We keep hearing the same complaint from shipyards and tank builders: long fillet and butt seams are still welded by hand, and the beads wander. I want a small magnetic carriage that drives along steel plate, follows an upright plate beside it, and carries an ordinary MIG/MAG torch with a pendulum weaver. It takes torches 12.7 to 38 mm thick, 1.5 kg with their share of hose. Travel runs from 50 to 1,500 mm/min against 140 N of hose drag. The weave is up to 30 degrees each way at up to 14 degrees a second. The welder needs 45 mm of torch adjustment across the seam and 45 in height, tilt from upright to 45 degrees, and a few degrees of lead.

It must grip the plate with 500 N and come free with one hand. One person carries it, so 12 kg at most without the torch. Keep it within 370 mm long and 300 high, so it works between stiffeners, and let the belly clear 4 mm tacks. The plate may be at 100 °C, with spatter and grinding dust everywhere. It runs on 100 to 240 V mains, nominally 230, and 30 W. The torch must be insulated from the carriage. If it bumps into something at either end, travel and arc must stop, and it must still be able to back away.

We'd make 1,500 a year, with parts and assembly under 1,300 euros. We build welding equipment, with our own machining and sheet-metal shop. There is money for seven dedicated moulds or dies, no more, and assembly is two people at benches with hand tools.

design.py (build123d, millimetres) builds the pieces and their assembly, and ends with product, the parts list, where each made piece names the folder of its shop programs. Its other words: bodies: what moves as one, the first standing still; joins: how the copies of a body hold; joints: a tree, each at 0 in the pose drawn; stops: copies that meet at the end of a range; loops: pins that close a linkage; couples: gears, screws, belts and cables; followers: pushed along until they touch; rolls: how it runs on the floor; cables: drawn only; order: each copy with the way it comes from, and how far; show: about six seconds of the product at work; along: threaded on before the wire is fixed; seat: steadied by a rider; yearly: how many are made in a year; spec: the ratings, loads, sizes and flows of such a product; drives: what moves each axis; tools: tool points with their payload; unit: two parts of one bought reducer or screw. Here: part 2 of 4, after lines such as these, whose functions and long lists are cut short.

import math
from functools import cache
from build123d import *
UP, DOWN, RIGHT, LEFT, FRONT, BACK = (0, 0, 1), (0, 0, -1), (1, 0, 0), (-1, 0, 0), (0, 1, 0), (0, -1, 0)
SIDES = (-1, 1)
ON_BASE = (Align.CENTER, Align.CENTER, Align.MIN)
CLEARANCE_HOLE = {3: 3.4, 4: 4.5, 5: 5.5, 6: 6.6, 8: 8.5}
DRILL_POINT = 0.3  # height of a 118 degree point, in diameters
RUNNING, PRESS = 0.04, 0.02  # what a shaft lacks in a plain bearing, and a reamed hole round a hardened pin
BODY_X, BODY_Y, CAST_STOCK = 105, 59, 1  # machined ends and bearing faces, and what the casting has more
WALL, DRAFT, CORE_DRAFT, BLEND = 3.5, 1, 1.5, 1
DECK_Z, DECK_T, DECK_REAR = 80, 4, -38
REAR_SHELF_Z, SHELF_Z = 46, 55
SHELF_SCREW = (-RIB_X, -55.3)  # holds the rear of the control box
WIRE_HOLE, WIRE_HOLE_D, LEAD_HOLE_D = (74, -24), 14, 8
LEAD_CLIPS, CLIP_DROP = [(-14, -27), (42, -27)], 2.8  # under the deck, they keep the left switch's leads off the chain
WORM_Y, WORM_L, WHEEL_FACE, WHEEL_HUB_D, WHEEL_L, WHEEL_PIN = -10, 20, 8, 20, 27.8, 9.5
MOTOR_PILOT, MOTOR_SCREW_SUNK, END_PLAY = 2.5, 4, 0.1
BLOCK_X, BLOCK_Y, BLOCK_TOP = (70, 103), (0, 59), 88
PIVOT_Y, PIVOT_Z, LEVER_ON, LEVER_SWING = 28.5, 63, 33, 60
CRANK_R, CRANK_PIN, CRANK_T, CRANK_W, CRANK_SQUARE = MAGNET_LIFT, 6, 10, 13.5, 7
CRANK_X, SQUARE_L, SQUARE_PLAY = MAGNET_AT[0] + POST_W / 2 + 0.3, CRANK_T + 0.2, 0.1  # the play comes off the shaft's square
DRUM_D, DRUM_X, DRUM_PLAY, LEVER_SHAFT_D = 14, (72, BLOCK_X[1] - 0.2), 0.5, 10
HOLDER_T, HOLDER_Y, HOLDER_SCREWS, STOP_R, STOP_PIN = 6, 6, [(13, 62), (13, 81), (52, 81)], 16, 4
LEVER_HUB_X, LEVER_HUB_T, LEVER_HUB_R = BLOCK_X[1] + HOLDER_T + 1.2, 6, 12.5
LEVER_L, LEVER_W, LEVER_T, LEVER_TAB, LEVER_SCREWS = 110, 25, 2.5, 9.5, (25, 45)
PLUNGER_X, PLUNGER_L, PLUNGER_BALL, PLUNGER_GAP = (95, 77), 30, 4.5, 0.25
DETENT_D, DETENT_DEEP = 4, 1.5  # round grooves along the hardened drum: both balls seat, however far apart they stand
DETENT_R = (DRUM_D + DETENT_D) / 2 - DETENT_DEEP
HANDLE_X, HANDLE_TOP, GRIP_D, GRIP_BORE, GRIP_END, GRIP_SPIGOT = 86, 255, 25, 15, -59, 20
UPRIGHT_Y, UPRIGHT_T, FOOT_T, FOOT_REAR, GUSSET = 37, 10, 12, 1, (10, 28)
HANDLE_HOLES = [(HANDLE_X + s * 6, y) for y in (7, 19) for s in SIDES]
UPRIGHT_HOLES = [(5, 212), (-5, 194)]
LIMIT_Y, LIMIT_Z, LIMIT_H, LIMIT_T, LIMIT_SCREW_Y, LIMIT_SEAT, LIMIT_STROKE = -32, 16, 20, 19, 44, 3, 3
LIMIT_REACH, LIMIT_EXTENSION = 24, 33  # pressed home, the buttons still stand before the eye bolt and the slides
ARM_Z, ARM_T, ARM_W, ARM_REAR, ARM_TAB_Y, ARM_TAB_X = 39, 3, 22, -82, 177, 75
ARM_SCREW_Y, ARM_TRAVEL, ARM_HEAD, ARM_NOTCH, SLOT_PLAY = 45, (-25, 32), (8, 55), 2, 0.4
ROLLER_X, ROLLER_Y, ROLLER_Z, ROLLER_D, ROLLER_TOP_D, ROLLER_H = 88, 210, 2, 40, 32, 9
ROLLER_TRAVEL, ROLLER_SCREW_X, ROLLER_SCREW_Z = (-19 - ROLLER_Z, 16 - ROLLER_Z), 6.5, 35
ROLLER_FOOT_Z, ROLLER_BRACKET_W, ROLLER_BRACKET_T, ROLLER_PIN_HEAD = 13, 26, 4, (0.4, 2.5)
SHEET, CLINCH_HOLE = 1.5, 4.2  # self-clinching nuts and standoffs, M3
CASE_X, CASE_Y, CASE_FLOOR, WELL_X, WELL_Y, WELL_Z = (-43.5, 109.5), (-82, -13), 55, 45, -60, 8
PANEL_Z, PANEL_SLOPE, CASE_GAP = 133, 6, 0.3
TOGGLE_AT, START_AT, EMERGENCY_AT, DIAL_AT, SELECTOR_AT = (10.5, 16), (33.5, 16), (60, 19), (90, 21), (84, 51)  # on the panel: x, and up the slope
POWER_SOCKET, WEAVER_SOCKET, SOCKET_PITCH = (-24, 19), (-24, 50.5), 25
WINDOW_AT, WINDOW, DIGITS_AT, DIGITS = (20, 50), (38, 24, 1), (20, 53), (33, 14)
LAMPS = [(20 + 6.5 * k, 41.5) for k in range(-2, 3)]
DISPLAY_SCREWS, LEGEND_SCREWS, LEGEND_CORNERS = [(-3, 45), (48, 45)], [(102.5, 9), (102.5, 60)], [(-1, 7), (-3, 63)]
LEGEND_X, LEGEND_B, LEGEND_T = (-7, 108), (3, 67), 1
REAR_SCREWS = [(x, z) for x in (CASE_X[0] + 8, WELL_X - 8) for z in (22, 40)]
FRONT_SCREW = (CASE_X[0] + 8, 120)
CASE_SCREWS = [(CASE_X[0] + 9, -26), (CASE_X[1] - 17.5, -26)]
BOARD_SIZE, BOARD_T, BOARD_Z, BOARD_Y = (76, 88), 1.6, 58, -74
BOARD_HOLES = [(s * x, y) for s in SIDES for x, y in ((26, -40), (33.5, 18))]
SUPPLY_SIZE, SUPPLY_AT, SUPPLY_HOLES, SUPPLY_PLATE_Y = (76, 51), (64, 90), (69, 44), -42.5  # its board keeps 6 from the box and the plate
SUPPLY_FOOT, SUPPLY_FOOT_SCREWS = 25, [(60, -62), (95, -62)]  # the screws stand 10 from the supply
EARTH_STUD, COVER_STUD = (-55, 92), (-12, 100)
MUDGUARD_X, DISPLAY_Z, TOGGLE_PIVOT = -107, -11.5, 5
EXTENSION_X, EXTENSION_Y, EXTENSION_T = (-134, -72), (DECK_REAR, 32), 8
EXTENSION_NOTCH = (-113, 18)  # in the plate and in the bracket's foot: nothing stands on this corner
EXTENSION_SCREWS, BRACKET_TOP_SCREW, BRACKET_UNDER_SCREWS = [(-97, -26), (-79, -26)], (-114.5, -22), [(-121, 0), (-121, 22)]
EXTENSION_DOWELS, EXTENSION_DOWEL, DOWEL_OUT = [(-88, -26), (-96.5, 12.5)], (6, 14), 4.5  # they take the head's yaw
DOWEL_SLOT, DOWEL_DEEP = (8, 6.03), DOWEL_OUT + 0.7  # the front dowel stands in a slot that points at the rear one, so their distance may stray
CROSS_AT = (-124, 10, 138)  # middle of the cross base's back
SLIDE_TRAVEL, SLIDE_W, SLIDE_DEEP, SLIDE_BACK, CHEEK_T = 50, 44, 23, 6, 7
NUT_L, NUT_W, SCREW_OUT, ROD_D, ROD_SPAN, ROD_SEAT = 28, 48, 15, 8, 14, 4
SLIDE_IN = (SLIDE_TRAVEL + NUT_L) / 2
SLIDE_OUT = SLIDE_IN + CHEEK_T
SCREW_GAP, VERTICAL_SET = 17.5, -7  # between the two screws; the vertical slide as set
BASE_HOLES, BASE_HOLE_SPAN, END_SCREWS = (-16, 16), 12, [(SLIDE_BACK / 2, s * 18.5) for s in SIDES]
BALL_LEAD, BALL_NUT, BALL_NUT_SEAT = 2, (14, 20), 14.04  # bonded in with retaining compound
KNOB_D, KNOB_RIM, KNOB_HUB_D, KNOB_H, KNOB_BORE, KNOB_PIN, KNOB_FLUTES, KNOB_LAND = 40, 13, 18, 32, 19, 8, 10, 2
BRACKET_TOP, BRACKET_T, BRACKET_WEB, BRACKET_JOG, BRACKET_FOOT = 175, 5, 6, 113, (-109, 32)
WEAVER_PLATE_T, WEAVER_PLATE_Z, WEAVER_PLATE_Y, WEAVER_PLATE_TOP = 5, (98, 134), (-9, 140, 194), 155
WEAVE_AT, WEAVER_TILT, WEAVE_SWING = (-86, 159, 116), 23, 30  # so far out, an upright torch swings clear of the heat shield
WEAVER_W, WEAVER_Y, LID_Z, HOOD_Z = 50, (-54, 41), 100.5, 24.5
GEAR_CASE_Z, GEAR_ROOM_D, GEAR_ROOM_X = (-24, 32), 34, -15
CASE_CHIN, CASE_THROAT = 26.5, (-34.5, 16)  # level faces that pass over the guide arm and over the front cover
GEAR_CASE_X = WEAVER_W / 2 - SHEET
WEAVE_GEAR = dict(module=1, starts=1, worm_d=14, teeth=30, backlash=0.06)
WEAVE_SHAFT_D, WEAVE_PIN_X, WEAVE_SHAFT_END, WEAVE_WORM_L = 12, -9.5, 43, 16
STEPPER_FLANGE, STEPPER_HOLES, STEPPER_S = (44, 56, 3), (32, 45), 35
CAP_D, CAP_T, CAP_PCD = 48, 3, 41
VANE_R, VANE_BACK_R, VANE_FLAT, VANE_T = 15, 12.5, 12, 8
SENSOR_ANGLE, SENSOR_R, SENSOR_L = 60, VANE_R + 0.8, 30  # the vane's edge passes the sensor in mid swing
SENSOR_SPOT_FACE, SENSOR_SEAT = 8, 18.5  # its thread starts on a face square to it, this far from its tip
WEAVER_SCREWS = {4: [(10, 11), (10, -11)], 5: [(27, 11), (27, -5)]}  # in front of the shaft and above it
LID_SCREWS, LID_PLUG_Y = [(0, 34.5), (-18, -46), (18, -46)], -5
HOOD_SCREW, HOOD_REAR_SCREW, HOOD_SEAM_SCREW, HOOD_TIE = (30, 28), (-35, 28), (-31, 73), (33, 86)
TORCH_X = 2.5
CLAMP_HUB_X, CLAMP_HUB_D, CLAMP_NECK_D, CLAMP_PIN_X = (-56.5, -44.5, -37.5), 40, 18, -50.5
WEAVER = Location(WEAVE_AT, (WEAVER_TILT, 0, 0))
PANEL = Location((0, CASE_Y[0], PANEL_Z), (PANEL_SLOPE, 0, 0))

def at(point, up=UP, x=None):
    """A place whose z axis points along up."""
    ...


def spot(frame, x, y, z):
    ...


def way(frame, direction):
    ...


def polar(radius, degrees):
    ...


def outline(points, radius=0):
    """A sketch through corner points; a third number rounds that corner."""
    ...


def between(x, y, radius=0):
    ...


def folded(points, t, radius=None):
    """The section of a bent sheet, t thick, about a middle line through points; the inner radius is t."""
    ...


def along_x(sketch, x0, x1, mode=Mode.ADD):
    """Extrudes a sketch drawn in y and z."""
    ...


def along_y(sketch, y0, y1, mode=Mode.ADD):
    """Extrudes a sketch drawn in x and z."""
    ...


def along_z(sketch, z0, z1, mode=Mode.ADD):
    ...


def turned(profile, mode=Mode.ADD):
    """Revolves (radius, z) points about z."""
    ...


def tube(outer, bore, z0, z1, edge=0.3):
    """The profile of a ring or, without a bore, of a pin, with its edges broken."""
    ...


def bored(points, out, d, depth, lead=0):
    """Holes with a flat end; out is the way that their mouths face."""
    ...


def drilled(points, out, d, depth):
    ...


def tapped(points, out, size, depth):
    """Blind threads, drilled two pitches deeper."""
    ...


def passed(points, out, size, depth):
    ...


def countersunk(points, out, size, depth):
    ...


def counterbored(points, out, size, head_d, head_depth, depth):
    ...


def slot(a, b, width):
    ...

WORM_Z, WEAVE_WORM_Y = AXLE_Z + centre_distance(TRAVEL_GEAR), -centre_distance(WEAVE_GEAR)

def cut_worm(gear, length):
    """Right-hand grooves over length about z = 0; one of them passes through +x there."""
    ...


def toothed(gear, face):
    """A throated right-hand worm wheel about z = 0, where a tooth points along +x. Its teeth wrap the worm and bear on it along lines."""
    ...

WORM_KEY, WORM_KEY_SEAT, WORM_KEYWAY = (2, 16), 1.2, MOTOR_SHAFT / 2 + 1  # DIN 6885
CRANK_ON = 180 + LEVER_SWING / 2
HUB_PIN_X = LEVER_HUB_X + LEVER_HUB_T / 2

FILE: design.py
def lever_shaft_blank():
    r, j, (a, b), end = DRUM_D / 2, (LEVER_SHAFT_D - RUNNING) / 2, DRUM_X, LEVER_HUB_X + LEVER_HUB_T - 0.2
    return [(0, CRANK_X), (j - 1, CRANK_X), (j, CRANK_X + 1), (j, a), (r - 0.5, a), (r, a + 0.5), (r, b - 0.3), (r - 0.3, b), (j, b), (j, end - 0.4), (j - 0.4, end), (0, end)]


def make_lever_shaft():
    """Its z is the carriage's x, its x the carriage's y. The drum is greased.."""
    with BuildPart() as shaft:
        turned(lever_shaft_blank())
        with BuildSketch(Plane.XY.offset(CRANK_X)):
            Circle(LEVER_SHAFT_D)
            Rectangle(CRANK_SQUARE - SQUARE_PLAY, CRANK_SQUARE - SQUARE_PLAY, rotation=CRANK_ON, mode=Mode.SUBTRACT)
        extrude(amount=SQUARE_L, mode=Mode.SUBTRACT)
        with BuildSketch(Plane.XY.offset(DRUM_X[0])):
            with Locations(*[polar(DETENT_R, a) for a in (0, LEVER_SWING)]):  # detents: on, off
                Circle(DETENT_D / 2)
        extrude(amount=DRUM_X[1] - DRUM_X[0], mode=Mode.SUBTRACT)
        bored([(*polar(LEVER_SHAFT_D / 2, 90 - LEVER_ON), HUB_PIN_X)], (*polar(1, 90 - LEVER_ON), 0), 2.5, LEVER_SHAFT_D)
    return shaft.part


def make_lever_hub():
    """The lever runs toward -x."""
    with BuildPart() as hub:
        with BuildSketch():
            Circle(LEVER_HUB_R)
            add(between((-LEVER_SCREWS[1] - 8, 0), (-10, 10), 2))
        extrude(amount=LEVER_HUB_T)
        bored([(0, 0, LEVER_HUB_T)], UP, LEVER_SHAFT_D, LEVER_HUB_T)
        bored([(-x, 0, LEVER_HUB_T) for x in LEVER_SCREWS], UP, 4, LEVER_HUB_T)
        bored([(-STOP_R, 0, LEVER_HUB_T)], UP, STOP_PIN - PRESS, LEVER_HUB_T)
        bored([(0, LEVER_HUB_R, LEVER_HUB_T / 2)], FRONT, 2.5, 2 * LEVER_HUB_R)
    return hub.part


def make_hand_lever():
    with BuildPart() as lever:
        along_y(folded([(-7, LEVER_T / 2), (-LEVER_L, LEVER_T / 2), (-LEVER_L, LEVER_TAB)], LEVER_T), -LEVER_W / 2, LEVER_W / 2)
        for s in SIDES:
            along_z(outline([(-7, s * 8), (-7, s * LEVER_W / 2), (-16, s * LEVER_W / 2)]), 0, LEVER_T, Mode.SUBTRACT)
        countersunk([(-x, 0, LEVER_T) for x in LEVER_SCREWS], UP, 4, LEVER_T)
    return lever.part


DETENT_RIM = (DETENT_R ** 2 + (DRUM_D ** 2 - DETENT_D ** 2) / 4) / (2 * DETENT_R)  # from the drum's axis to the level of a groove's edges
BALL_OUT = DETENT_RIM + math.sqrt((PLUNGER_BALL ** 2 - DRUM_D ** 2) / 4 + DETENT_RIM ** 2) - DRUM_D / 2  # the ball's centre over the drum, in a detent


@cache
def make_plunger():
    """Ball plunger M8: the nose at z = 0, the body below it."""
    with BuildPart() as plunger:
        turned([(0, -7), (2.3, -7), (2.3, 0), (3.2, 0), (4, -0.8), (4, 0.6 - PLUNGER_L), (3.4, -PLUNGER_L), (0, -PLUNGER_L)])
        with BuildSketch(Plane.XY.offset(-PLUNGER_L)):
            RegularPolygon(2, 6, major_radius=False)
        extrude(amount=3.2, mode=Mode.SUBTRACT)
    return plunger.part


def make_plunger_ball():
    with BuildPart() as ball:
        Sphere(PLUNGER_BALL / 2)
    return ball.part


# ---------------------------------------------------------------- handle

GRIP_Z, UPRIGHT_FOOT = HANDLE_TOP - GRIP_D / 2, BLOCK_TOP + FOOT_T + GUSSET[1]


def foot_section():
    """The foot sweeps up into the upright in a gusset."""
    front, top = UPRIGHT_Y + UPRIGHT_T, FOOT_T + GUSSET[1]
    return outline([(FOOT_REAR, 0), (front, 0), (front, top), (UPRIGHT_Y, top), (UPRIGHT_Y - GUSSET[0], FOOT_T, 3), (FOOT_REAR, FOOT_T, 2)])


def make_handle_foot():
    with BuildPart() as foot:
        along_x(foot_section(), -GRIP_D / 2, GRIP_D / 2)
        passed([(x - HANDLE_X, y, FOOT_T) for x, y in HANDLE_HOLES], UP, 6, FOOT_T)
    return foot.part


def make_handle_upright():
    """About the grip's axis."""
    with BuildPart() as upright:
        with BuildSketch():
            Circle(GRIP_D / 2 + 0.5)
            add(between((-GRIP_D / 2, GRIP_D / 2), (UPRIGHT_FOOT - GRIP_Z, 0)))
        extrude(amount=UPRIGHT_T)
        bored([(0, 0, 0)], DOWN, GRIP_SPIGOT, UPRIGHT_T / 2)
        bored([(-x, z - GRIP_Z, 0) for x, z in UPRIGHT_HOLES], DOWN, 5, UPRIGHT_T)
    return upright.part


def make_grip():
    r, b, s, length = GRIP_D / 2 - 0.5, GRIP_BORE / 2, GRIP_SPIGOT / 2 - 0.05, UPRIGHT_Y - GRIP_END
    with BuildPart() as grip:
        turned([(b, -4.5), (s - 0.4, -4.5), (s, -4.1), (s, 0), (r, 0), (r, length - 0.6), (r - 0.6, length), (b + 0.5, length), (b, length - 0.5)])
    return grip.part


# ---------------------------------------------------------------- end switches, guide arms, rollers


def make_limit_holder():
    """The same piece serves both ends, turned over."""
    with BuildPart() as holder:
        along_z(outline([(0, -BODY_Y), (12, -BODY_Y, 1), (LIMIT_T, -50, 3), (LIMIT_T, -20, 3), (5, BODY_Y, 1), (0, BODY_Y)]), -LIMIT_H / 2, LIMIT_H / 2)
        bored([(LIMIT_T, LIMIT_Y, 0)], RIGHT, 12, LIMIT_T)  # M12 x 1
        counterbored([(LIMIT_T, s * LIMIT_SCREW_Y, 0) for s in SIDES], RIGHT, 4, 8, LIMIT_T - LIMIT_SEAT, LIMIT_T)
    return holder.part


def make_limit_switch():
    """The holder's face is z = 0."""
    with BuildPart() as switch:
        turned([(0, -16), (5, -16), (5, -13), (6, -13), (6, LIMIT_REACH - 7.5), (5.5, LIMIT_REACH - 7), (3.6, LIMIT_REACH - 7), (3.6, 0), (0, 0)])
        with BuildSketch():
            RegularPolygon(7, 6, major_radius=False)
            Circle(5, mode=Mode.SUBTRACT)
        extrude(amount=3)  # lock nut
        with GridLocations(4, 0, 2, 1), Locations((0, 0, -17.25)):
            Box(0.5, 2.5, 2.5)
    return switch.part


def make_limit_button():
    with BuildPart() as button:
        turned([(0, LIMIT_STROKE), (3.5, LIMIT_STROKE), (3.5, LIMIT_REACH, 1.5), (0, LIMIT_REACH)])
    return button.part


STALK_D, STALK_NOSE, STALK_RELIEF, STALK_BORE, STALK_THREAD, STALK_ROOM = 16, 12, (10.4, 2), 7, 15, 20  # the left switch's extension
STALK_FLATS, STALK_FLATS_AT = 14, (3, 11)


def switch_extension_blank():
    r, b, end, (neck, relief) = STALK_D / 2, STALK_BORE / 2, LIMIT_EXTENSION, STALK_RELIEF
    floor = end - STALK_ROOM
    return [(b, -STALK_NOSE), (5.4, -STALK_NOSE), (6, 0.6 - STALK_NOSE), (6, -relief), (neck / 2, -relief), (neck / 2, 0), (r - 0.3, 0), (r, 0.3), (r, end - 0.3), (r - 0.3, end),
            (6, end), (6, end - STALK_THREAD), (5.5, end - STALK_THREAD), (5.5, floor), (b, floor - (5.5 - b) * 2 * DRILL_POINT)]


def make_switch_extension():
    """Carries the left switch out beyond the slides."""
    with BuildPart() as extension:
        turned(switch_extension_blank())
        for s in SIDES:
            along_z(between((-STALK_D, STALK_D), sorted((s * STALK_FLATS / 2, s * STALK_D))), *STALK_FLATS_AT, Mode.SUBTRACT)
    return extension.part


def guide_arm(side):
    x, low, high = side * (BODY_X + ARM_T / 2), ARM_Z - ARM_W / 2, ARM_Z + ARM_W / 2
    with BuildPart() as arm:
        along_z(folded([(x, ARM_REAR), (x, ARM_TAB_Y + ARM_T / 2), (side * ARM_TAB_X, ARM_TAB_Y + ARM_T / 2)], ARM_T), *ARM_HEAD)
        along_x(outline([(ARM_REAR, low + 3), (ARM_REAR + 3, low), (138, low), (146, ARM_HEAD[0]), (190, ARM_HEAD[0]), (190, ARM_HEAD[1]), (143, ARM_HEAD[1]),
                         (138, high), (ARM_REAR + 3, high), (ARM_REAR, high - 3)]), -120, 120, Mode.INTERSECT)
        for z in (low, high):  # marks between the slots
            along_x(outline([(-ARM_NOTCH, z), (0, z - ARM_NOTCH), (ARM_NOTCH, z), (0, z + ARM_NOTCH)]), -120, 120, Mode.SUBTRACT)
        for k in SIDES:
            width = (6 if side == k == 1 else 5) + SLOT_PLAY
            along_x(slot(*[(k * ARM_SCREW_Y - t + s * SLOT_PLAY / 2, ARM_Z) for t, s in zip(ARM_TRAVEL, SIDES)], width), -120, 120, Mode.SUBTRACT)
            ends = [(side * ROLLER_X + k * ROLLER_SCREW_X, ROLLER_SCREW_Z + v - s * SLOT_PLAY / 2) for v, s in zip(ROLLER_TRAVEL, SIDES)]
            along_y(slot(*ends, 5 + SLOT_PLAY), ARM_TAB_Y, ARM_TAB_Y + ARM_T, Mode.SUBTRACT)  # the roller's height
    return arm.part


def make_left_guide_arm():
    return guide_arm(-1)


def make_right_guide_arm():
    return guide_arm(1)


def make_roller_bracket():
    """About the roller's axis; heights are from the ground."""
    t, half = ROLLER_BRACKET_T, ROLLER_BRACKET_W / 2
    y, top = ARM_TAB_Y + ARM_T + t / 2 - ROLLER_Y, ARM_HEAD[1] - ROLLER_TRAVEL[1]
    with BuildPart() as bracket:
        along_x(folded([(y, top), (y, ROLLER_FOOT_Z + t / 2), (half, ROLLER_FOOT_Z + t / 2)], t), -half, half)
        along_z(slot((0, -60), (0, 0), ROLLER_BRACKET_W), 0, top, Mode.INTERSECT)
        along_y(between((-half, half), (0, top), 3), -60, 60, Mode.INTERSECT)
        passed([(k * ROLLER_SCREW_X, y + t / 2, ROLLER_SCREW_Z) for k in SIDES], FRONT, 5, t)
        passed([(0, 0, ROLLER_FOOT_Z)], DOWN, 8, t)
    return bracket.part


def make_guide_roller():
    r = ROLLER_D / 2
    with BuildPart() as roller:
        turned([(8.5, 0), (r - 0.4, 0), (r, 0.4), (r, 1.5), (ROLLER_TOP_D / 2, ROLLER_H), (6.3, ROLLER_H), (6, ROLLER_H - 0.3), (6, 2.8), (8.5, 2.8)])
    return roller.part


def make_roller_pin():
    """Heights are from the roller's underside."""
    j, seat, end = (10 - RUNNING) / 2, ROLLER_FOOT_Z - ROLLER_Z, 27
    low, high = ROLLER_PIN_HEAD
    with BuildPart() as pin:
        turned([(0, low), (7.2, low), (7.5, low + 0.3), (7.5, high), (j, high), (j, seat), (4, seat), (4, end - 0.8), (3.2, end), (0, end)])
        along_z(between((-8, 8), (-0.9, 0.9)), low, low + 1, Mode.SUBTRACT)  # for a screwdriver
    return pin.part


# ---------------------------------------------------------------- control box

RISE = math.tan(math.radians(PANEL_SLOPE))
TAB_L = 13
CASE_FEET = [(x, y, DECK_Z) for x, y in CASE_SCREWS] + [(*SHELF_SCREW, REAR_SHELF_Z)]


def under_panel(y, depth):
    """Height of a plane that lies depth under the panel's face."""
    return PANEL_Z + (y - CASE_Y[0]) * RISE - depth / math.cos(math.radians(PANEL_SLOPE))


def wall_tab(frame, length, reach=TAB_L):
    """A tab bent in from a wall's edge, with its reliefs. In frame, the wall's outer face is x = 0, the tab's outer face y = 0, and the bend runs along z."""
    extrude(frame * Pos(0, 0, -SHEET) * between((-1, SHEET + 1), (-3 * SHEET, 1)), length + 2 * SHEET, dir=way(frame, UP), mode=Mode.SUBTRACT)
    extrude(frame * folded([(SHEET / 2, -4 * SHEET), (SHEET / 2, -SHEET / 2), (reach, -SHEET / 2)], SHEET), length, dir=way(frame, UP))


BASE_FRONT, BASE_STEP = CASE_Y[1] - SHEET - CASE_GAP, DECK_REAR - 1


def make_control_base():
    """The reliefs of its tabs are filled with seam sealer before coating."""
    (left, right), half = CASE_X, SHEET / 2
    rear, front, step = CASE_Y[0] + SHEET + CASE_GAP, BASE_FRONT, BASE_STEP
    with BuildPart() as base:
        along_y(folded([(left + half, 150), (left + half, WELL_Z + half), (WELL_X - half, WELL_Z + half), (WELL_X - half, CASE_FLOOR + half),
                        (right - half, CASE_FLOOR + half), (right - half, 150)], SHEET), rear, front)
        along_x(outline([(rear, 0), (WELL_Y, 0), (WELL_Y, REAR_SHELF_Z), (step, REAR_SHELF_Z), (step, DECK_Z), (front, DECK_Z),
                         (front, under_panel(front, SHEET + CASE_GAP), 2), (rear, under_panel(rear, SHEET + CASE_GAP), 2)]), -50, 120, Mode.INTERSECT)
        wall_tab(at((left, CASE_Y[0] + SHEET, 45), DOWN, RIGHT), 28)
        wall_tab(at((WELL_X, CASE_Y[0] + SHEET, 17), UP, LEFT), 28)
        wall_tab(at((left, CASE_Y[1] - SHEET, FRONT_SCREW[1] - 8), UP, RIGHT), 16)
        wall_tab(PANEL * at((right, 4, -SHEET), FRONT, LEFT), 61, 12)
        bored([(x, CASE_Y[0] + SHEET, z) for x, z in REAR_SCREWS], BACK, CLINCH_HOLE, SHEET)
        bored([(FRONT_SCREW[0], CASE_Y[1] - SHEET, FRONT_SCREW[1])], FRONT, CLINCH_HOLE, SHEET)
        bored([spot(PANEL, x, b, -SHEET) for x, b in LEGEND_SCREWS], way(PANEL, UP), CLINCH_HOLE, SHEET)
        passed([(x, y, CASE_FLOOR) for x, y in SUPPLY_FOOT_SCREWS], DOWN, 3, SHEET)
        bored([(left, *EARTH_STUD)], LEFT, 3, SHEET)
    return base.part


def make_control_floor():
    """Shuts the box toward the body, against dust."""
    half, (left, right), well, low, step = SHEET / 2, (CASE_X[0] + SHEET, CASE_X[1] - SHEET), WELL_X - SHEET, WELL_Z + SHEET, CASE_FLOOR + SHEET
    with BuildPart() as floor:
        along_x(folded([(WELL_Y - half, low), (WELL_Y - half, REAR_SHELF_Z + half), (BASE_STEP - half, REAR_SHELF_Z + half), (BASE_STEP - half, DECK_Z + half),
                        (BASE_FRONT, DECK_Z + half)], SHEET), left, right)
        along_y(outline([(left, low, SHEET), (well, low, SHEET), (well, step), (right, step, SHEET), (right, 90), (left, 90)]), -70, 0, Mode.INTERSECT)
        passed(CASE_FEET, DOWN, 4, SHEET)
        bored([(*WIRE_HOLE, DECK_Z)], DOWN, WIRE_HOLE_D, SHEET)
    return floor.part


BOARD_SPOTS = [(x, BOARD_Z + y) for x, y in BOARD_HOLES]
SOCKET_SCREWS = [(x + s * SOCKET_PITCH / 2, b + k * SOCKET_PITCH / 2) for x, b in (POWER_SOCKET, WEAVER_SOCKET) for s in SIDES for k in SIDES]
PANEL_HOLES = [(TOGGLE_AT, 12.2), (START_AT, 12.2), (EMERGENCY_AT, 16.2), (DIAL_AT, 7.2), (SELECTOR_AT, 10.2)]


def on_panel(points, height=0):
    return [spot(PANEL, x, b, height) for x, b in points]


def make_control_cover():
    (left, right), (rear, front), half, out = CASE_X, CASE_Y, SHEET / 2, way(PANEL, UP)
    with BuildPart() as cover:
        along_x(folded([(rear + half, WELL_Z), (rear + half, under_panel(rear + half, half)), (front - half, under_panel(front - half, half)), (front - half, DECK_Z + 0.5)], SHEET), left, right)
        along_y(outline([(WELL_X, 0), (120, 0), (120, CASE_FLOOR), (WELL_X, CASE_FLOOR, 2)]), -90, -70, Mode.SUBTRACT)  # over the wheel
        for point, d in PANEL_HOLES + [(POWER_SOCKET, 22.5), (WEAVER_SOCKET, 22.5)]:
            bored(on_panel([point]), out, d, SHEET)
        with BuildSketch(Plane(PANEL * Pos(*WINDOW_AT))):
            RectangleRounded(WINDOW[0] + 0.6, WINDOW[1] + 0.6, 0.5)
        extrude(amount=-SHEET, mode=Mode.SUBTRACT)
        passed(on_panel(LEGEND_SCREWS + DISPLAY_SCREWS), out, 3, SHEET)
        bored(on_panel(SOCKET_SCREWS + LEGEND_CORNERS), out, CLINCH_HOLE, SHEET)
        passed([(x, rear, z) for x, z in REAR_SCREWS], BACK, 3, SHEET)
        passed([(FRONT_SCREW[0], front, FRONT_SCREW[1])], FRONT, 3, SHEET)
        bored([(x, rear, z) for x, z in BOARD_SPOTS], BACK, CLINCH_HOLE, SHEET)
        bored([(COVER_STUD[0], front, COVER_STUD[1])], FRONT, 3, SHEET)
    return cover.part


SELECTOR_TICKS = [(polar(12.5, a), polar(15, a)) for a in range(120, 420, 30)]


def make_legend_plate():
    with BuildPart() as plate:
        with BuildSketch():
            add(between(LEGEND_X, LEGEND_B, 2))
            with Locations(DIGITS_AT):
                RectangleRounded(*DIGITS, 1, mode=Mode.SUBTRACT)
        extrude(amount=LEGEND_T)
        for point, d in PANEL_HOLES + [(p, 2.2) for p in LAMPS]:
            bored([(*point, LEGEND_T)], UP, d, LEGEND_T)
        passed([(*p, LEGEND_T) for p in LEGEND_SCREWS + DISPLAY_SCREWS + LEGEND_CORNERS], UP, 3, LEGEND_T)
        for a, b in SELECTOR_TICKS:
            along_z(Pos(*SELECTOR_AT) * slot(a, b, 0.3), LEGEND_T - 0.3, LEGEND_T, Mode.SUBTRACT)
    return plate.part


def make_window():
    with BuildPart() as window:
        with BuildSketch():
            RectangleRounded(*WINDOW[:2], 0.5)
        extrude(amount=WINDOW[2])
    return window.part


def make_mudguard():
    x, z = CASE_X[0] - SHEET / 2, CASE_FLOOR - SHEET / 2
    with BuildPart() as guard:
        along_y(folded([(MUDGUARD_X, z), (x, z), (x, 30)], SHEET), CASE_Y[0], DECK_REAR - 1)
        along_z(outline([(MUDGUARD_X, CASE_Y[0], 7), (0, CASE_Y[0]), (0, DECK_REAR - 1), (MUDGUARD_X, DECK_REAR - 1, 2)]), 0, 60, Mode.INTERSECT)
        along_x(between((WELL_Y, 0), (0, REAR_SHELF_Z)), -50, 0, Mode.SUBTRACT)  # the flange stands on the shelf
    return guard.part


SUPPLY_SPOTS = [(SUPPLY_AT[0] + s * SUPPLY_HOLES[0] / 2, SUPPLY_AT[1] + k * SUPPLY_HOLES[1] / 2) for s in SIDES for k in SIDES]


def make_supply_plate():
    y, z, (x, middle), (width, height) = SUPPLY_PLATE_Y + SHEET / 2, CASE_FLOOR + 1.5 * SHEET, SUPPLY_AT, SUPPLY_SIZE
    with BuildPart() as plate:
        along_x(folded([(y, middle + height / 2 + 1), (y, z), (y - SUPPLY_FOOT, z)], SHEET), x - width / 2 - 1, x + width / 2 + 1)
        along_y(between((0, WELL_X + 5), (0, z + 1.5 * SHEET)), -70, 0, Mode.SUBTRACT)
        bored([(x, y, z - SHEET / 2) for x, y in SUPPLY_FOOT_SCREWS], DOWN, CLINCH_HOLE, SHEET)
        bored([(x, SUPPLY_PLATE_Y, z) for x, z in SUPPLY_SPOTS], BACK, CLINCH_HOLE, SHEET)
    return plate.part


def make_main_board():
    with BuildPart() as board:
        with BuildSketch():
            Rectangle(*BOARD_SIZE)
            with Locations(*BOARD_HOLES):
                Circle(1.6, mode=Mode.SUBTRACT)
        extrude(amount=BOARD_T)
    return board.part


def make_power_supply():
    """Open-frame supply."""
    with BuildPart() as supply:
        with BuildSketch():
            Rectangle(*SUPPLY_SIZE)
            with GridLocations(*SUPPLY_HOLES, 2, 2):
                Circle(1.6, mode=Mode.SUBTRACT)
        extrude(amount=BOARD_T)
        with Locations((0, 0, BOARD_T)):
            with Locations((-7, 0)):
                Box(20, 24, 18, align=ON_BASE)  # transformer
            with Locations((13, -10)):
                Cylinder(6.5, 19, align=ON_BASE)
            with Locations((-24, -9), (-24, 9)):
                Cylinder(4, 15, align=ON_BASE)
            with Locations((18, 10)):
                Box(10, 12, 14, align=ON_BASE)  # mains filter and fuse
            with Locations((-34, 0), (33, 0)):
                Box(6, 12, 8, align=ON_BASE)  # plugs
    return supply.part


def make_display():
    """Four digits and five lamps on their board, in the panel's frame."""
    with BuildPart() as display:
        along_z(between((-6, 52), (38, 62), 1), DISPLAY_Z - BOARD_T, DISPLAY_Z)
        passed([(*p, DISPLAY_Z) for p in DISPLAY_SCREWS], UP, 3, BOARD_T)
        with Locations((*DIGITS_AT, DISPLAY_Z)):
            Box(31, 14, 9.5, align=ON_BASE)
            with GridLocations(7.6, 4.4, 4, 2), Locations((0, 0, 9.2)):
                Box(3.4, 3.4, 0.3, align=ON_BASE, mode=Mode.SUBTRACT)
        with Locations(*[(*p, DISPLAY_Z) for p in LAMPS]):
            Cylinder(1.5, 9.5, align=ON_BASE)
    return display.part


def make_hexagon_spacer(length):
    with BuildPart() as spacer:
        Cylinder(3.245, length, align=ON_BASE)
        chamfer(spacer.edges().filter_by(GeomType.CIRCLE), 0.44)
        with BuildSketch():
            RegularPolygon(2.75, 6, major_radius=False, rotation=30)
            Circle(1.5, mode=Mode.SUBTRACT)
        extrude(amount=length, mode=Mode.INTERSECT)
    return spacer.part


PANEL_T = SHEET + LEGEND_T


def panel_part(case, bush_d, bush_l, bore, depth):
    """A switch that seats behind the panel at z = 0, with its threaded bush and tags."""
    with BuildPart() as switch:
        along_z(case, -depth, 0)
        turned([(bore / 2, 0), (bush_d / 2, 0), (bush_d / 2, bush_l - 0.4), (bush_d / 2 - 0.4, bush_l), (bore / 2, bush_l)])
        with GridLocations(0, 4, 1, 3), Locations((0, 0, -depth - 2)):
            Box(2.5, 0.5, 4)
    return switch.part


def make_toggle_switch():
    return panel_part(between((-7, 7), (-11, 11), 1), 12, 9, 8.2, 15)


def make_toggle_lever():
    with BuildPart() as lever:
        Sphere(4)
        turned([(0, 0), (2, 0), (2.8, 19, 2), (0, 19)])
    return lever.part


def make_start_switch():
    return panel_part(between((-7, 7), (-7, 7), 2), 12, 9, 9.2, 12)


def make_start_button():
    with BuildPart() as button:
        turned([(0, 2), (4.5, 2), (4.5, 13, 2), (0, 13)])
    return button.part


def make_emergency_stop():
    """Stands on the legend plate at z = 0; a nut behind the panel holds its barrel."""
    with BuildPart() as stop:
        turned([(0, -18), (8, -18), (8, 0), (14.5, 0), (14.5, 2.5), (4.6, 2.5), (4.6, -6), (0, -6)])
        with GridLocations(0, 4, 1, 2), Locations((0, 0, -20)):
            Box(2.5, 0.5, 4)
    return stop.part


def make_emergency_button():
    with BuildPart() as button:
        turned([(0, -3), (4.5, -3), (4.5, 6), (13.5, 6, 1), (13.5, 14, 3), (0, 14)])
    return button.part


def make_dustproof_nut():
    with BuildPart() as nut:
        turned([(6, 0), (8.7, 0), (8.7, 1), (8, 4.5, 1), (6, 4.5)])
    return nut.part


def make_selector_switch():
    return panel_part(between((-12, 12), (-12, 12), 11), 10, 7, 6.1, 14)


def make_data_encoder():
    return panel_part(between((-6, 6), (-6.5, 6.5), 1), 7, 7, 6.1, 7)


def make_control_shaft():
    with BuildPart() as shaft:
        turned(tube(6, 0, 0.1, 19))
        along_z(between((1.5, 4), (-4, 4)), 9, 19, Mode.SUBTRACT)
    return shaft.part


def make_panel_nut(thread, across):
    with BuildPart() as nut:
        with BuildSketch():
            RegularPolygon(across / 2, 6, major_radius=False)
            Circle(thread / 2, mode=Mode.SUBTRACT)
        extrude(amount=2)
    return nut.part


def make_control_knob():
    """Push-on knob for a 6 mm shaft with a flat; z = 0 is the switch's seat."""
    with BuildPart() as knob:
        turned([(8.6, 3.2), (10.5, 3.2), (10.5, 6), (9, 8), (8.3, 22, 1.2), (0, 22), (0, 9), (3, 9), (3, 7.5), (8.6, 7.5)])
        with BuildSketch(Plane.XY.offset(9)):
            Circle(3)
            add(between((1.5, 4), (-4, 4)), mode=Mode.SUBTRACT)
        extrude(amount=10, mode=Mode.SUBTRACT)
        with PolarLocations(10.6, 8, 22.5), Locations((0, 0, 9)):
            Cylinder(2.6, 13, align=ON_BASE, mode=Mode.SUBTRACT)
        along_z(between((0, 9), (-0.5, 0.5)), 21.5, 22, Mode.SUBTRACT)  # pointer
    return knob.part

def make_panel_socket(poles):
    """Circular socket with a 22 mm shell and a square flange, which lies on z = 0."""
    with BuildPart() as socket:
        with BuildSketch():
            RectangleRounded(31, 31, 3)
            with GridLocations(SOCKET_PITCH, SOCKET_PITCH, 2, 2):
                Circle(1.7, mode=Mode.SUBTRACT)
        extrude(amount=2)
        turned([(0, -9), (11, -9), (11, 2), (11, 14), (8.5, 14), (8.5, 4), (0, 4)])
        with PolarLocations(5, poles), Locations((0, 0, -11)):
            Cylinder(0.9, 4)
    return socket.part


PLUG_H, PLUG_REACH = 40, 19


def make_elbow_plug():
    """Its cable leaves toward +x."""
    with BuildPart() as plug:
        turned([(0, 4), (8.4, 4), (8.4, 14), (11, 14), (11, 6), (12.5, 6), (13, 6.5), (13, 17), (11.5, 19), (11.5, 24), (10, 25), (10, PLUG_H - 11), (0, PLUG_H - 11)])
        with PolarLocations(13.6, 16), Locations((0, 0, 8)):
            Cylinder(1, 8, align=ON_BASE, mode=Mode.SUBTRACT)  # grip of the coupling ring
        elbow(8.5, PLUG_H, PLUG_REACH)
        along_x(between((-12.5, 12.5), (PLUG_H - 2.5, PLUG_H + 2.5), 1), PLUG_REACH - 5.5, PLUG_REACH)  # ears of the cable clamp
        with Locations(*[(PLUG_REACH - 2.75, s * 10, PLUG_H + 2.5) for s in SIDES]):
            Cylinder(2, 3.2)  # its screws
            with Locations((0, 0, 1.6)):
                Box(4, 0.6, 1.6, mode=Mode.SUBTRACT)
    return plug.part


def elbow(r, height, reach):
    """A quarter bend from z up into +x, with a straight, slightly thinner end."""
    bend = r + 2
    with Locations((0, 0, height - bend - 4)):
        Cylinder(r, 4, align=ON_BASE)
    with BuildSketch(mode=Mode.PRIVATE) as section:
        Circle(r)
    revolve(Plane.XY.offset(height - bend) * section.sketch, Axis((bend, 0, height - bend), FRONT), 90)
    with Locations(at((bend, 0, height), RIGHT)):
        Cylinder(r - 0.5, reach - bend, align=ON_BASE)


def make_grommet():
    """Through the box's floor and the deck, whose top is z = 0.."""
    r, b = WIRE_HOLE_D / 2, 4
    with BuildPart() as grommet:
        turned([(b, SHEET + 1.5, 0.7), (r + 2, SHEET + 1.5, 0.7), (r + 2, SHEET), (r, SHEET), (r, -DECK_T), (r + 1, -DECK_T), (r - 0.5, -DECK_T - 1.5), (b, -DECK_T - 1.5, 0.7)])
    return grommet.part


def make_lead_clip():
    """Its adhesive pad is z = 0."""
    with BuildPart() as clip:
        Box(12, 9, 1, align=ON_BASE)
        along_x(between((-2.8, 2.8), (1, CLIP_DROP + 2.6), 0.8), -3, 3)
        bored([(3, 0, CLIP_DROP)], RIGHT, 3.2, 6)
    return clip.part


def make_ring_terminal():
    with BuildPart() as terminal:
        along_z(slot((0, 0), (8, 0), 6), 0, 0.8)
        bored([(0, 0, 0.8)], UP, 3.2, 0.8)
        with Locations(at((7, 0, 2), RIGHT)):
            Cylinder(1.8, 6, align=ON_BASE)
    return terminal.part


# ---------------------------------------------------------------- slides

FOOT_Z = DECK_Z + EXTENSION_T
BRACKET_Y = (CROSS_AT[1] - SLIDE_OUT + 1, CROSS_AT[1] + SLIDE_OUT - 1)
BRACKET_SCREWS = [(CROSS_AT[1] + y, CROSS_AT[2] + s * BASE_HOLE_SPAN) for y in BASE_HOLES for s in SIDES]
VERTICAL_AT = (CROSS_AT[0] - 2 * SCREW_OUT - SCREW_GAP, CROSS_AT[1], CROSS_AT[2] + VERTICAL_SET)
PLATE_SCREWS = [(VERTICAL_AT[1] + s * BASE_HOLE_SPAN, VERTICAL_AT[2] + z) for z in BASE_HOLES for s in SIDES]
KNOB_Z = SLIDE_OUT + 1.7  # the wave washer presses in 0.7


def dowel_slot():
    (rear, front), (length, width) = map(Vector, EXTENSION_DOWELS), DOWEL_SLOT
    return slot(*[tuple(front + (front - rear).normalized() * s * (length - width) / 2)[:2] for s in SIDES], width)


def make_extension_plate():
    (left, right), (rear, front), (x, y) = EXTENSION_X, EXTENSION_Y, EXTENSION_NOTCH
    with BuildPart() as plate:
        along_z(outline([(left, rear), (right, rear), (right, y), (x, y), (x, front), (left, front)], 3), 0, EXTENSION_T)
        countersunk([(x, y, EXTENSION_T) for x, y in EXTENSION_SCREWS], UP, 5, EXTENSION_T)
        passed([(x, y, EXTENSION_T) for x, y in BRACKET_UNDER_SCREWS], UP, 5, EXTENSION_T)
        bored([(*BRACKET_TOP_SCREW, EXTENSION_T)], UP, 5, EXTENSION_T)
        drilled([(*EXTENSION_DOWELS[0], 0)], DOWN, EXTENSION_DOWEL[0], DOWEL_DEEP)
        along_z(dowel_slot(), 0, DOWEL_DEEP, Mode.SUBTRACT)
    return plate.part


def bracket_section():
    x, left, t = CROSS_AT[0], EXTENSION_X[0], BRACKET_WEB
    return outline([(left, FOOT_Z), (BRACKET_FOOT[0], FOOT_Z), (BRACKET_FOOT[0], FOOT_Z + t), (left + t, FOOT_Z + t, 2), (left + t, BRACKET_JOG - t, 2),
                    (x + BRACKET_T, BRACKET_JOG - t, 2), (x + BRACKET_T, BRACKET_TOP), (x, BRACKET_TOP), (x, BRACKET_JOG, 1), (left, BRACKET_JOG, 2)])


def bracket_relief():
    return outline([(BRACKET_FOOT[1], FOOT_Z - 5), (70, FOOT_Z - 5), (70, BRACKET_JOG + 2), (BRACKET_FOOT[1], BRACKET_JOG + 2, 10)])


def make_slide_bracket():
    with BuildPart() as bracket:
        along_y(bracket_section(), *BRACKET_Y)
        along_x(bracket_relief(), -140, -100, Mode.SUBTRACT)
        along_z(between((EXTENSION_NOTCH[0], -100), (EXTENSION_NOTCH[1], 70)), FOOT_Z, FOOT_Z + BRACKET_WEB, Mode.SUBTRACT)
        countersunk([(CROSS_AT[0] + BRACKET_T, y, z) for y, z in BRACKET_SCREWS], RIGHT, 5, BRACKET_T)
        passed([(*BRACKET_TOP_SCREW, FOOT_Z)], DOWN, 5, BRACKET_WEB)
        bored([(x, y, FOOT_Z) for x, y in BRACKET_UNDER_SCREWS], DOWN, 5, BRACKET_WEB)
    return bracket.part


def cheek(z, out):
    """An end of a slide: its inner face lies at z and looks along out."""
    half = SLIDE_W / 2
    along_z(outline([(0, -half), (SLIDE_DEEP, -half, 3), (SLIDE_DEEP, half, 3), (0, half)]), *sorted((z, z - out * CHEEK_T)))
    bored([(SCREW_OUT, 0, z)], (0, 0, out), 10, CHEEK_T)  # flanged bush 8 x 10
    counterbored([(SCREW_OUT, s * ROD_SPAN, z) for s in SIDES], (0, 0, out), 4, ROD_D, ROD_SEAT, CHEEK_T)


def make_slide_base():
    """The back lies on x = 0, the travel is along z, the knob at +z."""
    with BuildPart() as base:
        along_z(between((0, SLIDE_BACK), (-SLIDE_W / 2, SLIDE_W / 2)), -SLIDE_IN, SLIDE_IN)
        cheek(-SLIDE_IN, 1)
        bored([(0, s * BASE_HOLE_SPAN, z) for z in BASE_HOLES for s in SIDES], LEFT, 5, SLIDE_BACK)
        tapped([(x, y, SLIDE_IN) for x, y in END_SCREWS], UP, 3, 6.5)
    return base.part


def make_slide_end_plate():
    with BuildPart() as plate:
        cheek(SLIDE_IN, -1)
        passed([(x, y, SLIDE_IN) for x, y in END_SCREWS], DOWN, 3, CHEEK_T)
    return plate.part


def make_guide_rod():
    half = SLIDE_IN + ROD_SEAT
    with BuildPart() as rod:
        turned(tube(ROD_D - RUNNING, 0, -half, half, 0.5))
        for s in SIDES:
            tapped([(0, 0, s * half)], (0, 0, s), 4, 9)
    return rod.part


def make_centre_nut():
    """The +x half rides on the cross rods, the -x half carries the vertical ones.."""
    x, deep = SCREW_GAP / 2, SCREW_GAP / 2 + SCREW_OUT - SLIDE_BACK - 0.5
    with BuildPart() as nut:
        along_x(between((-NUT_L / 2, NUT_L / 2), (-NUT_W / 2, NUT_W / 2)), 0, deep)
        along_x(between((-NUT_W / 2, NUT_W / 2), (-NUT_L / 2, NUT_L / 2)), -deep, 0)
        bored([(x, -NUT_L / 2, s * ROD_SPAN) for s in SIDES], BACK, ROD_D, NUT_L, 0.3)
        bored([(-x, s * ROD_SPAN, NUT_L / 2) for s in SIDES], UP, ROD_D, NUT_L, 0.3)
        for point, out in (((x, -NUT_L / 2, 0), BACK), ((-x, 0, NUT_L / 2), UP)):
            bored([point], out, BALL_NUT_SEAT, BALL_NUT[1], 0.3)
            bored([point], out, 9, NUT_L)
        bored([(x, 0, -NUT_W / 2)], DOWN, 4, NUT_W / 2 - ROD_SPAN)  # set screws against play
        bored([(-x, -NUT_W / 2, 0)], BACK, 4, NUT_W / 2 - ROD_SPAN)
    return nut.part


def make_ball_screw():
    groove = -SLIDE_OUT - 1
    with BuildPart() as screw:
        turned([(0, groove - 2.5), (3.7, groove - 2.5), (4, groove - 2.2), (4, groove - 0.9), (3.8, groove - 0.9), (3.8, groove), (3.98, groove),
                (3.98, KNOB_Z + KNOB_BORE - 2.4), (3.6, KNOB_Z + KNOB_BORE - 2), (0, KNOB_Z + KNOB_BORE - 2)])
        bored([(4, 0, KNOB_Z + KNOB_PIN)], RIGHT, 3, 8)
    return screw.part


@cache
def knob_outside():
    """The parting is the underside of the rim."""
    z = KNOB_H - KNOB_RIM
    with BuildPart() as outside:
        turned([(0, z), (KNOB_D / 2, z), (KNOB_D / 2, z + KNOB_LAND), (KNOB_D / 2 - 0.4, KNOB_H, 2), (0, KNOB_H)])
        with PolarLocations(KNOB_D / 2 + 2.4, KNOB_FLUTES, 18), Locations((0, 0, z)):
            Cone(4, 4.4, KNOB_RIM, align=ON_BASE, mode=Mode.SUBTRACT)
    return outside.part


@cache
def knob_casting():
    z, r = KNOB_H - KNOB_RIM, KNOB_HUB_D / 2
    with BuildPart() as casting:
        add(knob_outside())
        turned([(0, 0), (r - 0.6, 0), (r, z), (0, z)])
        turned([(r, z), (15.8, z), (15.2, KNOB_H - 3, BLEND), (r + 0.3, KNOB_H - 3, BLEND)], Mode.SUBTRACT)  # cored out from below
        turned([(0, 0), (3.7, 0), (2.9, KNOB_H - 5, BLEND), (0, KNOB_H - 5)], Mode.SUBTRACT)
    return casting.part


def make_slide_knob():
    with BuildPart() as knob:
        add(knob_casting())
        drilled([(0, 0, 0)], DOWN, 8, KNOB_BORE)
        bored([(KNOB_HUB_D / 2, 0, KNOB_PIN)], RIGHT, 3, KNOB_HUB_D)
    return knob.part


def make_spatter_cover():
    """In the frame of the cross base, whose y points down."""
    half, edge = SHEET / 2, SLIDE_DEEP + 0.5
    top, z = CROSS_AT[2] - BRACKET_TOP - half, -SLIDE_OUT - half
    with BuildPart() as cover:
        along_x(folded([(SLIDE_W / 2, z), (top, z), (top, SLIDE_OUT)], SHEET), -BRACKET_T, edge)
        along_y(between((SCREW_OUT + 1, edge), (z - 1, SLIDE_OUT)), top - 1, top + 4, Mode.SUBTRACT)
        along_z(slot((SCREW_OUT, 0), (2 * edge, 0), 15.2), z - half, z + half, Mode.SUBTRACT)
        passed([(SCREW_OUT, s * ROD_SPAN, z - half) for s in SIDES], DOWN, 4, SHEET)
    return cover.part


WEAVER_SEAT_X = WEAVE_AT[0] - GEAR_CASE_X
WEAVER_HOLES = {size: [(WEAVE_AT[1] + y, WEAVE_AT[2] + z) for y, z in points] for size, points in WEAVER_SCREWS.items()}


def make_weaver_plate():
    """The leg on the slide is the higher one, as the weaver's weight twists it."""
    (rear, cross, front), (low, high), half = WEAVER_PLATE_Y, WEAVER_PLATE_Z, WEAVER_PLATE_T / 2
    left, right, top = VERTICAL_AT[0], WEAVER_SEAT_X, WEAVER_PLATE_TOP
    with BuildPart() as plate:
        along_z(folded([(left - half, rear), (left - half, cross), (right - half, cross), (right - half, front)], WEAVER_PLATE_T), low, top)
        along_y(outline([(left + 10, top), (right - 15, high), (right, high), (right, top)]), rear, front, Mode.SUBTRACT)
        along_x(outline([(rear, high - 27, 4), (cross - 55, high - 27, 10), (cross - 20, low, 10), (front, low, 4), (front, high, 4), (front - 20, high), (front - 20, top), (rear, top, 4)]), -200, -100, Mode.INTERSECT)
        countersunk([(left - WEAVER_PLATE_T, y, z) for y, z in PLATE_SCREWS], LEFT, 5, WEAVER_PLATE_T)
        for size, points in WEAVER_HOLES.items():
            passed([(WEAVER_SEAT_X, y, z) for y, z in points], RIGHT, size, WEAVER_PLATE_T)
    return plate.part


# ---------------------------------------------------------------- weaver

CAP_SCREWS = [polar(CAP_PCD / 2, a) for a in (45, 135, 225, 315)]
STEPPER_SCREWS = [(s * STEPPER_HOLES[0] / 2, WEAVE_WORM_Y + k * STEPPER_HOLES[1] / 2) for s in SIDES for k in SIDES]
BACK_SCREWS = [(s * 10, HOOD_SCREW[1]) for s in SIDES]
WEAVE_MOTOR_SHAFT, WEAVE_PILOT, WORM_SHIM, CAP_SEAT = 6, 2, 1, GEAR_CASE_X - 5  # the shim is chosen so that the worm has no end float
WEAVE_WORM_FOOT, WEAVE_WORM_NECK = -9, GEAR_CASE_Z[1] - WEAVE_PILOT - WORM_SHIM - 6  # the worm stands between a 686 and a 626 bearing
ANVIL_HOLE_D, CASE_PLUG = 10, (10.3, 2.5)  # an anvil backs the 686's inner ring through this hole, which a plug then shuts
WEAVE_KEY_Z, WEAVE_KEYWAY = 12, WEAVE_MOTOR_SHAFT / 2 + 1  # DIN 6885
SENSOR = at((WEAVE_PIN_X, *polar(SENSOR_R, SENSOR_ANGLE)), (0, *polar(1, SENSOR_ANGLE)))
VANE_ANGLE = 270 + SENSOR_ANGLE  # on the shaft: the vane's middle, and its pin, stand square to the sensor
ORIGIN_WAY = (*polar(1, VANE_ANGLE), 0)


def in_weaver(y, z):
    """A point of the carriage's y and z, on the gear case's left face."""
    return tuple((WEAVER.inverse() * Pos(WEAVER_SEAT_X, y, z)).position)


def make_gear_case():
    (bottom, top), rear, front = GEAR_CASE_Z, WEAVER_Y[0] + SHEET, WEAVER_Y[1] - SHEET
    (back, brow), slope = CASE_THROAT, math.tan(math.radians(WEAVER_TILT))
    chin = -CASE_CHIN / math.cos(math.radians(WEAVER_TILT))
    with BuildPart() as case:
        along_x(outline([(rear, top), (rear, brow + (back - rear) * slope), (back, brow, 6.5), (back, chin - back * slope, 3),
                         ((chin - bottom) / slope, bottom, 5), (28, bottom, 5), (front, -12, 5), (front, top)]), -GEAR_CASE_X, GEAR_CASE_X)
        along_z(between((-30, 30), (front - SHEET - 0.5, 50)), HOOD_Z - 0.5, top, Mode.SUBTRACT)  # room for the hood's bends
        bored([(GEAR_CASE_X, 0, 0)], RIGHT, GEAR_ROOM_D, GEAR_CASE_X - GEAR_ROOM_X, 0.5)
        bored([(GEAR_ROOM_X, 0, 0)], RIGHT, 21, 5)  # 6801 bearing
        bored([(GEAR_ROOM_X, 0, 0)], RIGHT, 17, 6)
        bored([(0, WEAVE_WORM_Y, top)], UP, 22, 2.5, 0.3)  # pilot of the gearhead
        bored([(0, WEAVE_WORM_Y, top)], UP, 19, top - WEAVE_WORM_NECK + 0.5)  # 626 bearing
        bored([(0, WEAVE_WORM_Y, top)], UP, 17.5, top - WEAVE_WORM_FOOT)
        bored([(0, WEAVE_WORM_Y, WEAVE_WORM_FOOT)], UP, 13, 5)  # 686 bearing
        bored([(0, WEAVE_WORM_Y, WEAVE_WORM_FOOT)], UP, ANVIL_HOLE_D, WEAVE_WORM_FOOT - bottom)
        bored([spot(SENSOR, 0, 0, SENSOR_L)], way(SENSOR, UP), SENSOR_SPOT_FACE, SENSOR_L - SENSOR_SEAT)
        bored([spot(SENSOR, 0, 0, SENSOR_SEAT)], way(SENSOR, UP), 5, SENSOR_SEAT)  # M5 x 0.5
        tapped([(x, y, top) for x, y in STEPPER_SCREWS], UP, 4, 8.5)
        tapped([(GEAR_CASE_X, y, z) for y, z in CAP_SCREWS], RIGHT, 3, 6)
        for s in SIDES:
            tapped([(s * GEAR_CASE_X, *p) for p in (HOOD_SCREW, HOOD_REAR_SCREW)], (s, 0, 0), 3, 6)
        tapped([(x, rear, z) for x, z in BACK_SCREWS], BACK, 3, 6)
        bored([in_weaver(*p) for p in WEAVER_HOLES[4]], LEFT, 4, GEAR_CASE_X + GEAR_ROOM_X)
        tapped([in_weaver(*p) for p in WEAVER_HOLES[5]], LEFT, 5, 11.5)
    return case.part


def make_bearing_cap():
    """Along z from the gear case's face."""
    s, r, seat = GEAR_ROOM_D / 2 - 0.02, CAP_D / 2, CAP_SEAT - GEAR_CASE_X
    with BuildPart() as cap:
        turned([(10.8, seat), (s - 0.4, seat), (s, seat + 0.4), (s, 0), (r, 0), (r, CAP_T - 0.5), (r - 0.5, CAP_T), (8.5, CAP_T), (8.5, END_PLAY), (10.5, END_PLAY),
                (10.5, seat + 0.3)])
        passed([(x, y, CAP_T) for x, y in CAP_SCREWS], UP, 3, CAP_T)
    return cap.part


WEAVE_FACE, HUB_PIN_ON_SHAFT = 6, TORCH_X + CLAMP_PIN_X - WEAVE_AT[0]


def make_weave_shaft():
    """Along z, from the middle of the wheel.."""
    r, start, collar = WEAVE_SHAFT_D / 2, GEAR_ROOM_X - 5, 7.2
    with BuildPart() as shaft:
        turned([(0, start), (r - 0.5, start), (r, start + 0.5), (r, WEAVE_FACE / 2), (collar, WEAVE_FACE / 2), (collar, CAP_SEAT), (r, CAP_SEAT),
                (r, WEAVE_SHAFT_END - 0.5), (r - 0.5, WEAVE_SHAFT_END), (0, WEAVE_SHAFT_END)])
        bored([(*polar(r, VANE_ANGLE), WEAVE_PIN_X)], ORIGIN_WAY, 3, WEAVE_SHAFT_D)
        bored([(r, 0, HUB_PIN_ON_SHAFT)], RIGHT, 3, WEAVE_SHAFT_D)
    return shaft.part


def make_weave_wheel():
    with BuildPart() as wheel:
        add(toothed(WEAVE_GEAR, WEAVE_FACE))
        turned([(0, GEAR_ROOM_X), (7.2, GEAR_ROOM_X), (7.2, GEAR_ROOM_X + 1), (WHEEL_HUB_D / 2, GEAR_ROOM_X + 1), (WHEEL_HUB_D / 2, 0), (0, 0)])
        bored([(0, 0, WEAVE_FACE / 2)], UP, WEAVE_SHAFT_D, WEAVE_FACE / 2 - GEAR_ROOM_X, 0.3)
        bored([(*polar(WHEEL_HUB_D / 2, VANE_ANGLE), WEAVE_PIN_X)], ORIGIN_WAY, 3, WHEEL_HUB_D)
    return wheel.part


def make_origin_vane():
    """It covers the sensor over half a turn, so the sensor tells on which side of the middle the torch stands.."""
    with BuildPart() as vane:
        with BuildSketch(Plane.XY.offset(-VANE_T / 2)):
            Circle(VANE_R)
            split(bisect_by=Plane.YZ)
            Circle(VANE_BACK_R)
            split(bisect_by=Plane.YZ.offset(-VANE_FLAT))  # the pin's hole is drilled from this flat
        extrude(amount=VANE_T)
        bored([(0, 0, VANE_T / 2)], UP, WHEEL_HUB_D, VANE_T)
        bored([(VANE_R, 0, 0)], RIGHT, 3, 2 * VANE_R)
    return vane.part


def weave_worm_blank():
    r, half, hub, b = WEAVE_GEAR["worm_d"] / 2 + WEAVE_GEAR["module"], WEAVE_WORM_L / 2, 5.5, WEAVE_MOTOR_SHAFT / 2
    foot, end = WEAVE_WORM_FOOT, WEAVE_WORM_NECK
    return [(b + 0.3, foot), (3.9, foot), (3.9, -half), (hub, -half), (r, 1 - half), (r, half - 1), (hub, half), (hub, end - 0.5), (hub - 0.5, end),
            (b + 0.3, end), (b, end - 0.3), (b, foot + 0.3)]


def make_weave_worm():
    """Its ends bear on the inner rings of its bearings."""
    with BuildPart() as worm:
        turned(weave_worm_blank())
        cut_worm(WEAVE_GEAR, WEAVE_WORM_L)
        along_z(between((0, WEAVE_KEYWAY), (-WORM_KEY[0] / 2, WORM_KEY[0] / 2)), WEAVE_WORM_FOOT, WEAVE_WORM_NECK, Mode.SUBTRACT)
    return worm.part


def make_weave_motor():
    """Stepper and planetary head above the flange's face at z = 0."""
    with BuildPart() as motor:
        with BuildSketch():
            RectangleRounded(*STEPPER_FLANGE[:2], 4)
            with GridLocations(*STEPPER_HOLES, 2, 2):
                Circle(CLEARANCE_HOLE[4] / 2, mode=Mode.SUBTRACT)
        extrude(amount=STEPPER_FLANGE[2])
        turned([(0, -WEAVE_PILOT), (10.97, -WEAVE_PILOT), (10.97, 0), (16, 0), (16, 28), (0, 28)])
        along_z(between((-STEPPER_S / 2, STEPPER_S / 2), (-STEPPER_S / 2, STEPPER_S / 2), 4), 28, 56)
        bored([(0, 0, -WEAVE_PILOT)], DOWN, WEAVE_MOTOR_SHAFT + 0.2, 8)
    return motor.part


def make_weave_motor_shaft():
    (size, length), r = WORM_KEY, WEAVE_MOTOR_SHAFT / 2
    with BuildPart() as shaft:
        turned(tube(WEAVE_MOTOR_SHAFT, 0, WEAVE_WORM_FOOT - 5, GEAR_CASE_Z[1] + 5.5))
        along_x(slot(*[(0, WEAVE_KEY_Z + s * (length - size) / 2) for s in SIDES], size), r - WORM_KEY_SEAT, r, Mode.SUBTRACT)
    return shaft.part


def make_case_plug():
    """Its inner face is z = 0.."""
    d, length = CASE_PLUG
    with BuildPart() as plug:
        turned(tube(d, 0, -length, 0))
    return plug.part


def make_origin_sensor():
    """Inductive, M5."""
    with BuildPart() as sensor:
        turned(tube(5, 0, 0, SENSOR_L))
    return sensor.part


HOOD_SCREWS = (HOOD_TIE, HOOD_SCREW, HOOD_SEAM_SCREW, HOOD_REAR_SCREW)


def make_weaver_hood():
    """Front and right side; the left side is a plate of its own."""
    x, (rear, front), half = WEAVER_W / 2, WEAVER_Y, SHEET / 2
    with BuildPart() as hood:
        along_z(folded([(-x, front - half), (x - half, front - half), (x - half, rear)], SHEET), HOOD_Z, LID_Z)
        wall_tab(at((9, front, LID_Z), LEFT, BACK), 18)
        passed([(x, *p) for p in HOOD_SCREWS], RIGHT, 3, SHEET)
        bored([(*LID_SCREWS[0], LID_Z)], UP, CLINCH_HOLE, SHEET)
    return hood.part


def make_weaver_side():
    with BuildPart() as side:
        along_x(between((WEAVER_Y[0], WEAVER_Y[1] - SHEET - CASE_GAP), (HOOD_Z, LID_Z), 0.5), -WEAVER_W / 2, -GEAR_CASE_X)
        passed([(-WEAVER_W / 2, *p) for p in HOOD_SCREWS], LEFT, 3, SHEET)
    return side.part


def make_weaver_back():
    x, rear, half, reach = GEAR_CASE_X, WEAVER_Y[0], SHEET / 2, HOOD_SEAM_SCREW[0] - WEAVER_Y[0] + 5
    with BuildPart() as back:
        along_x(folded([(rear + half, HOOD_Z), (rear + half, LID_Z - half), (rear + TAB_L, LID_Z - half)], SHEET), CASE_GAP - x, x - CASE_GAP)
        wall_tab(at((-x, rear, HOOD_SEAM_SCREW[1] - 10), UP, FRONT), 20, reach)
        wall_tab(at((x, rear, HOOD_SEAM_SCREW[1] + 10), DOWN, FRONT), 20, reach)
        for s in SIDES:
            bored([(s * x, *HOOD_SEAM_SCREW)], (s, 0, 0), CLINCH_HOLE, SHEET)
        passed([(x, rear, z) for x, z in BACK_SCREWS], BACK, 3, SHEET)
        bored([(x, y, LID_Z) for x, y in LID_SCREWS[1:]], UP, CLINCH_HOLE, SHEET)
    return back.part


def make_weaver_lid():
    with BuildPart() as lid:
        along_z(between((-WEAVER_W / 2, WEAVER_W / 2), WEAVER_Y, 2), 0, SHEET)
        passed([(x, y, SHEET) for x, y in LID_SCREWS], UP, 3, SHEET)
        bored([(0, LID_PLUG_Y, SHEET)], UP, 16.2, SHEET)
    return lid.part


LID_PLUG_H, LID_PLUG_REACH = 16, 16
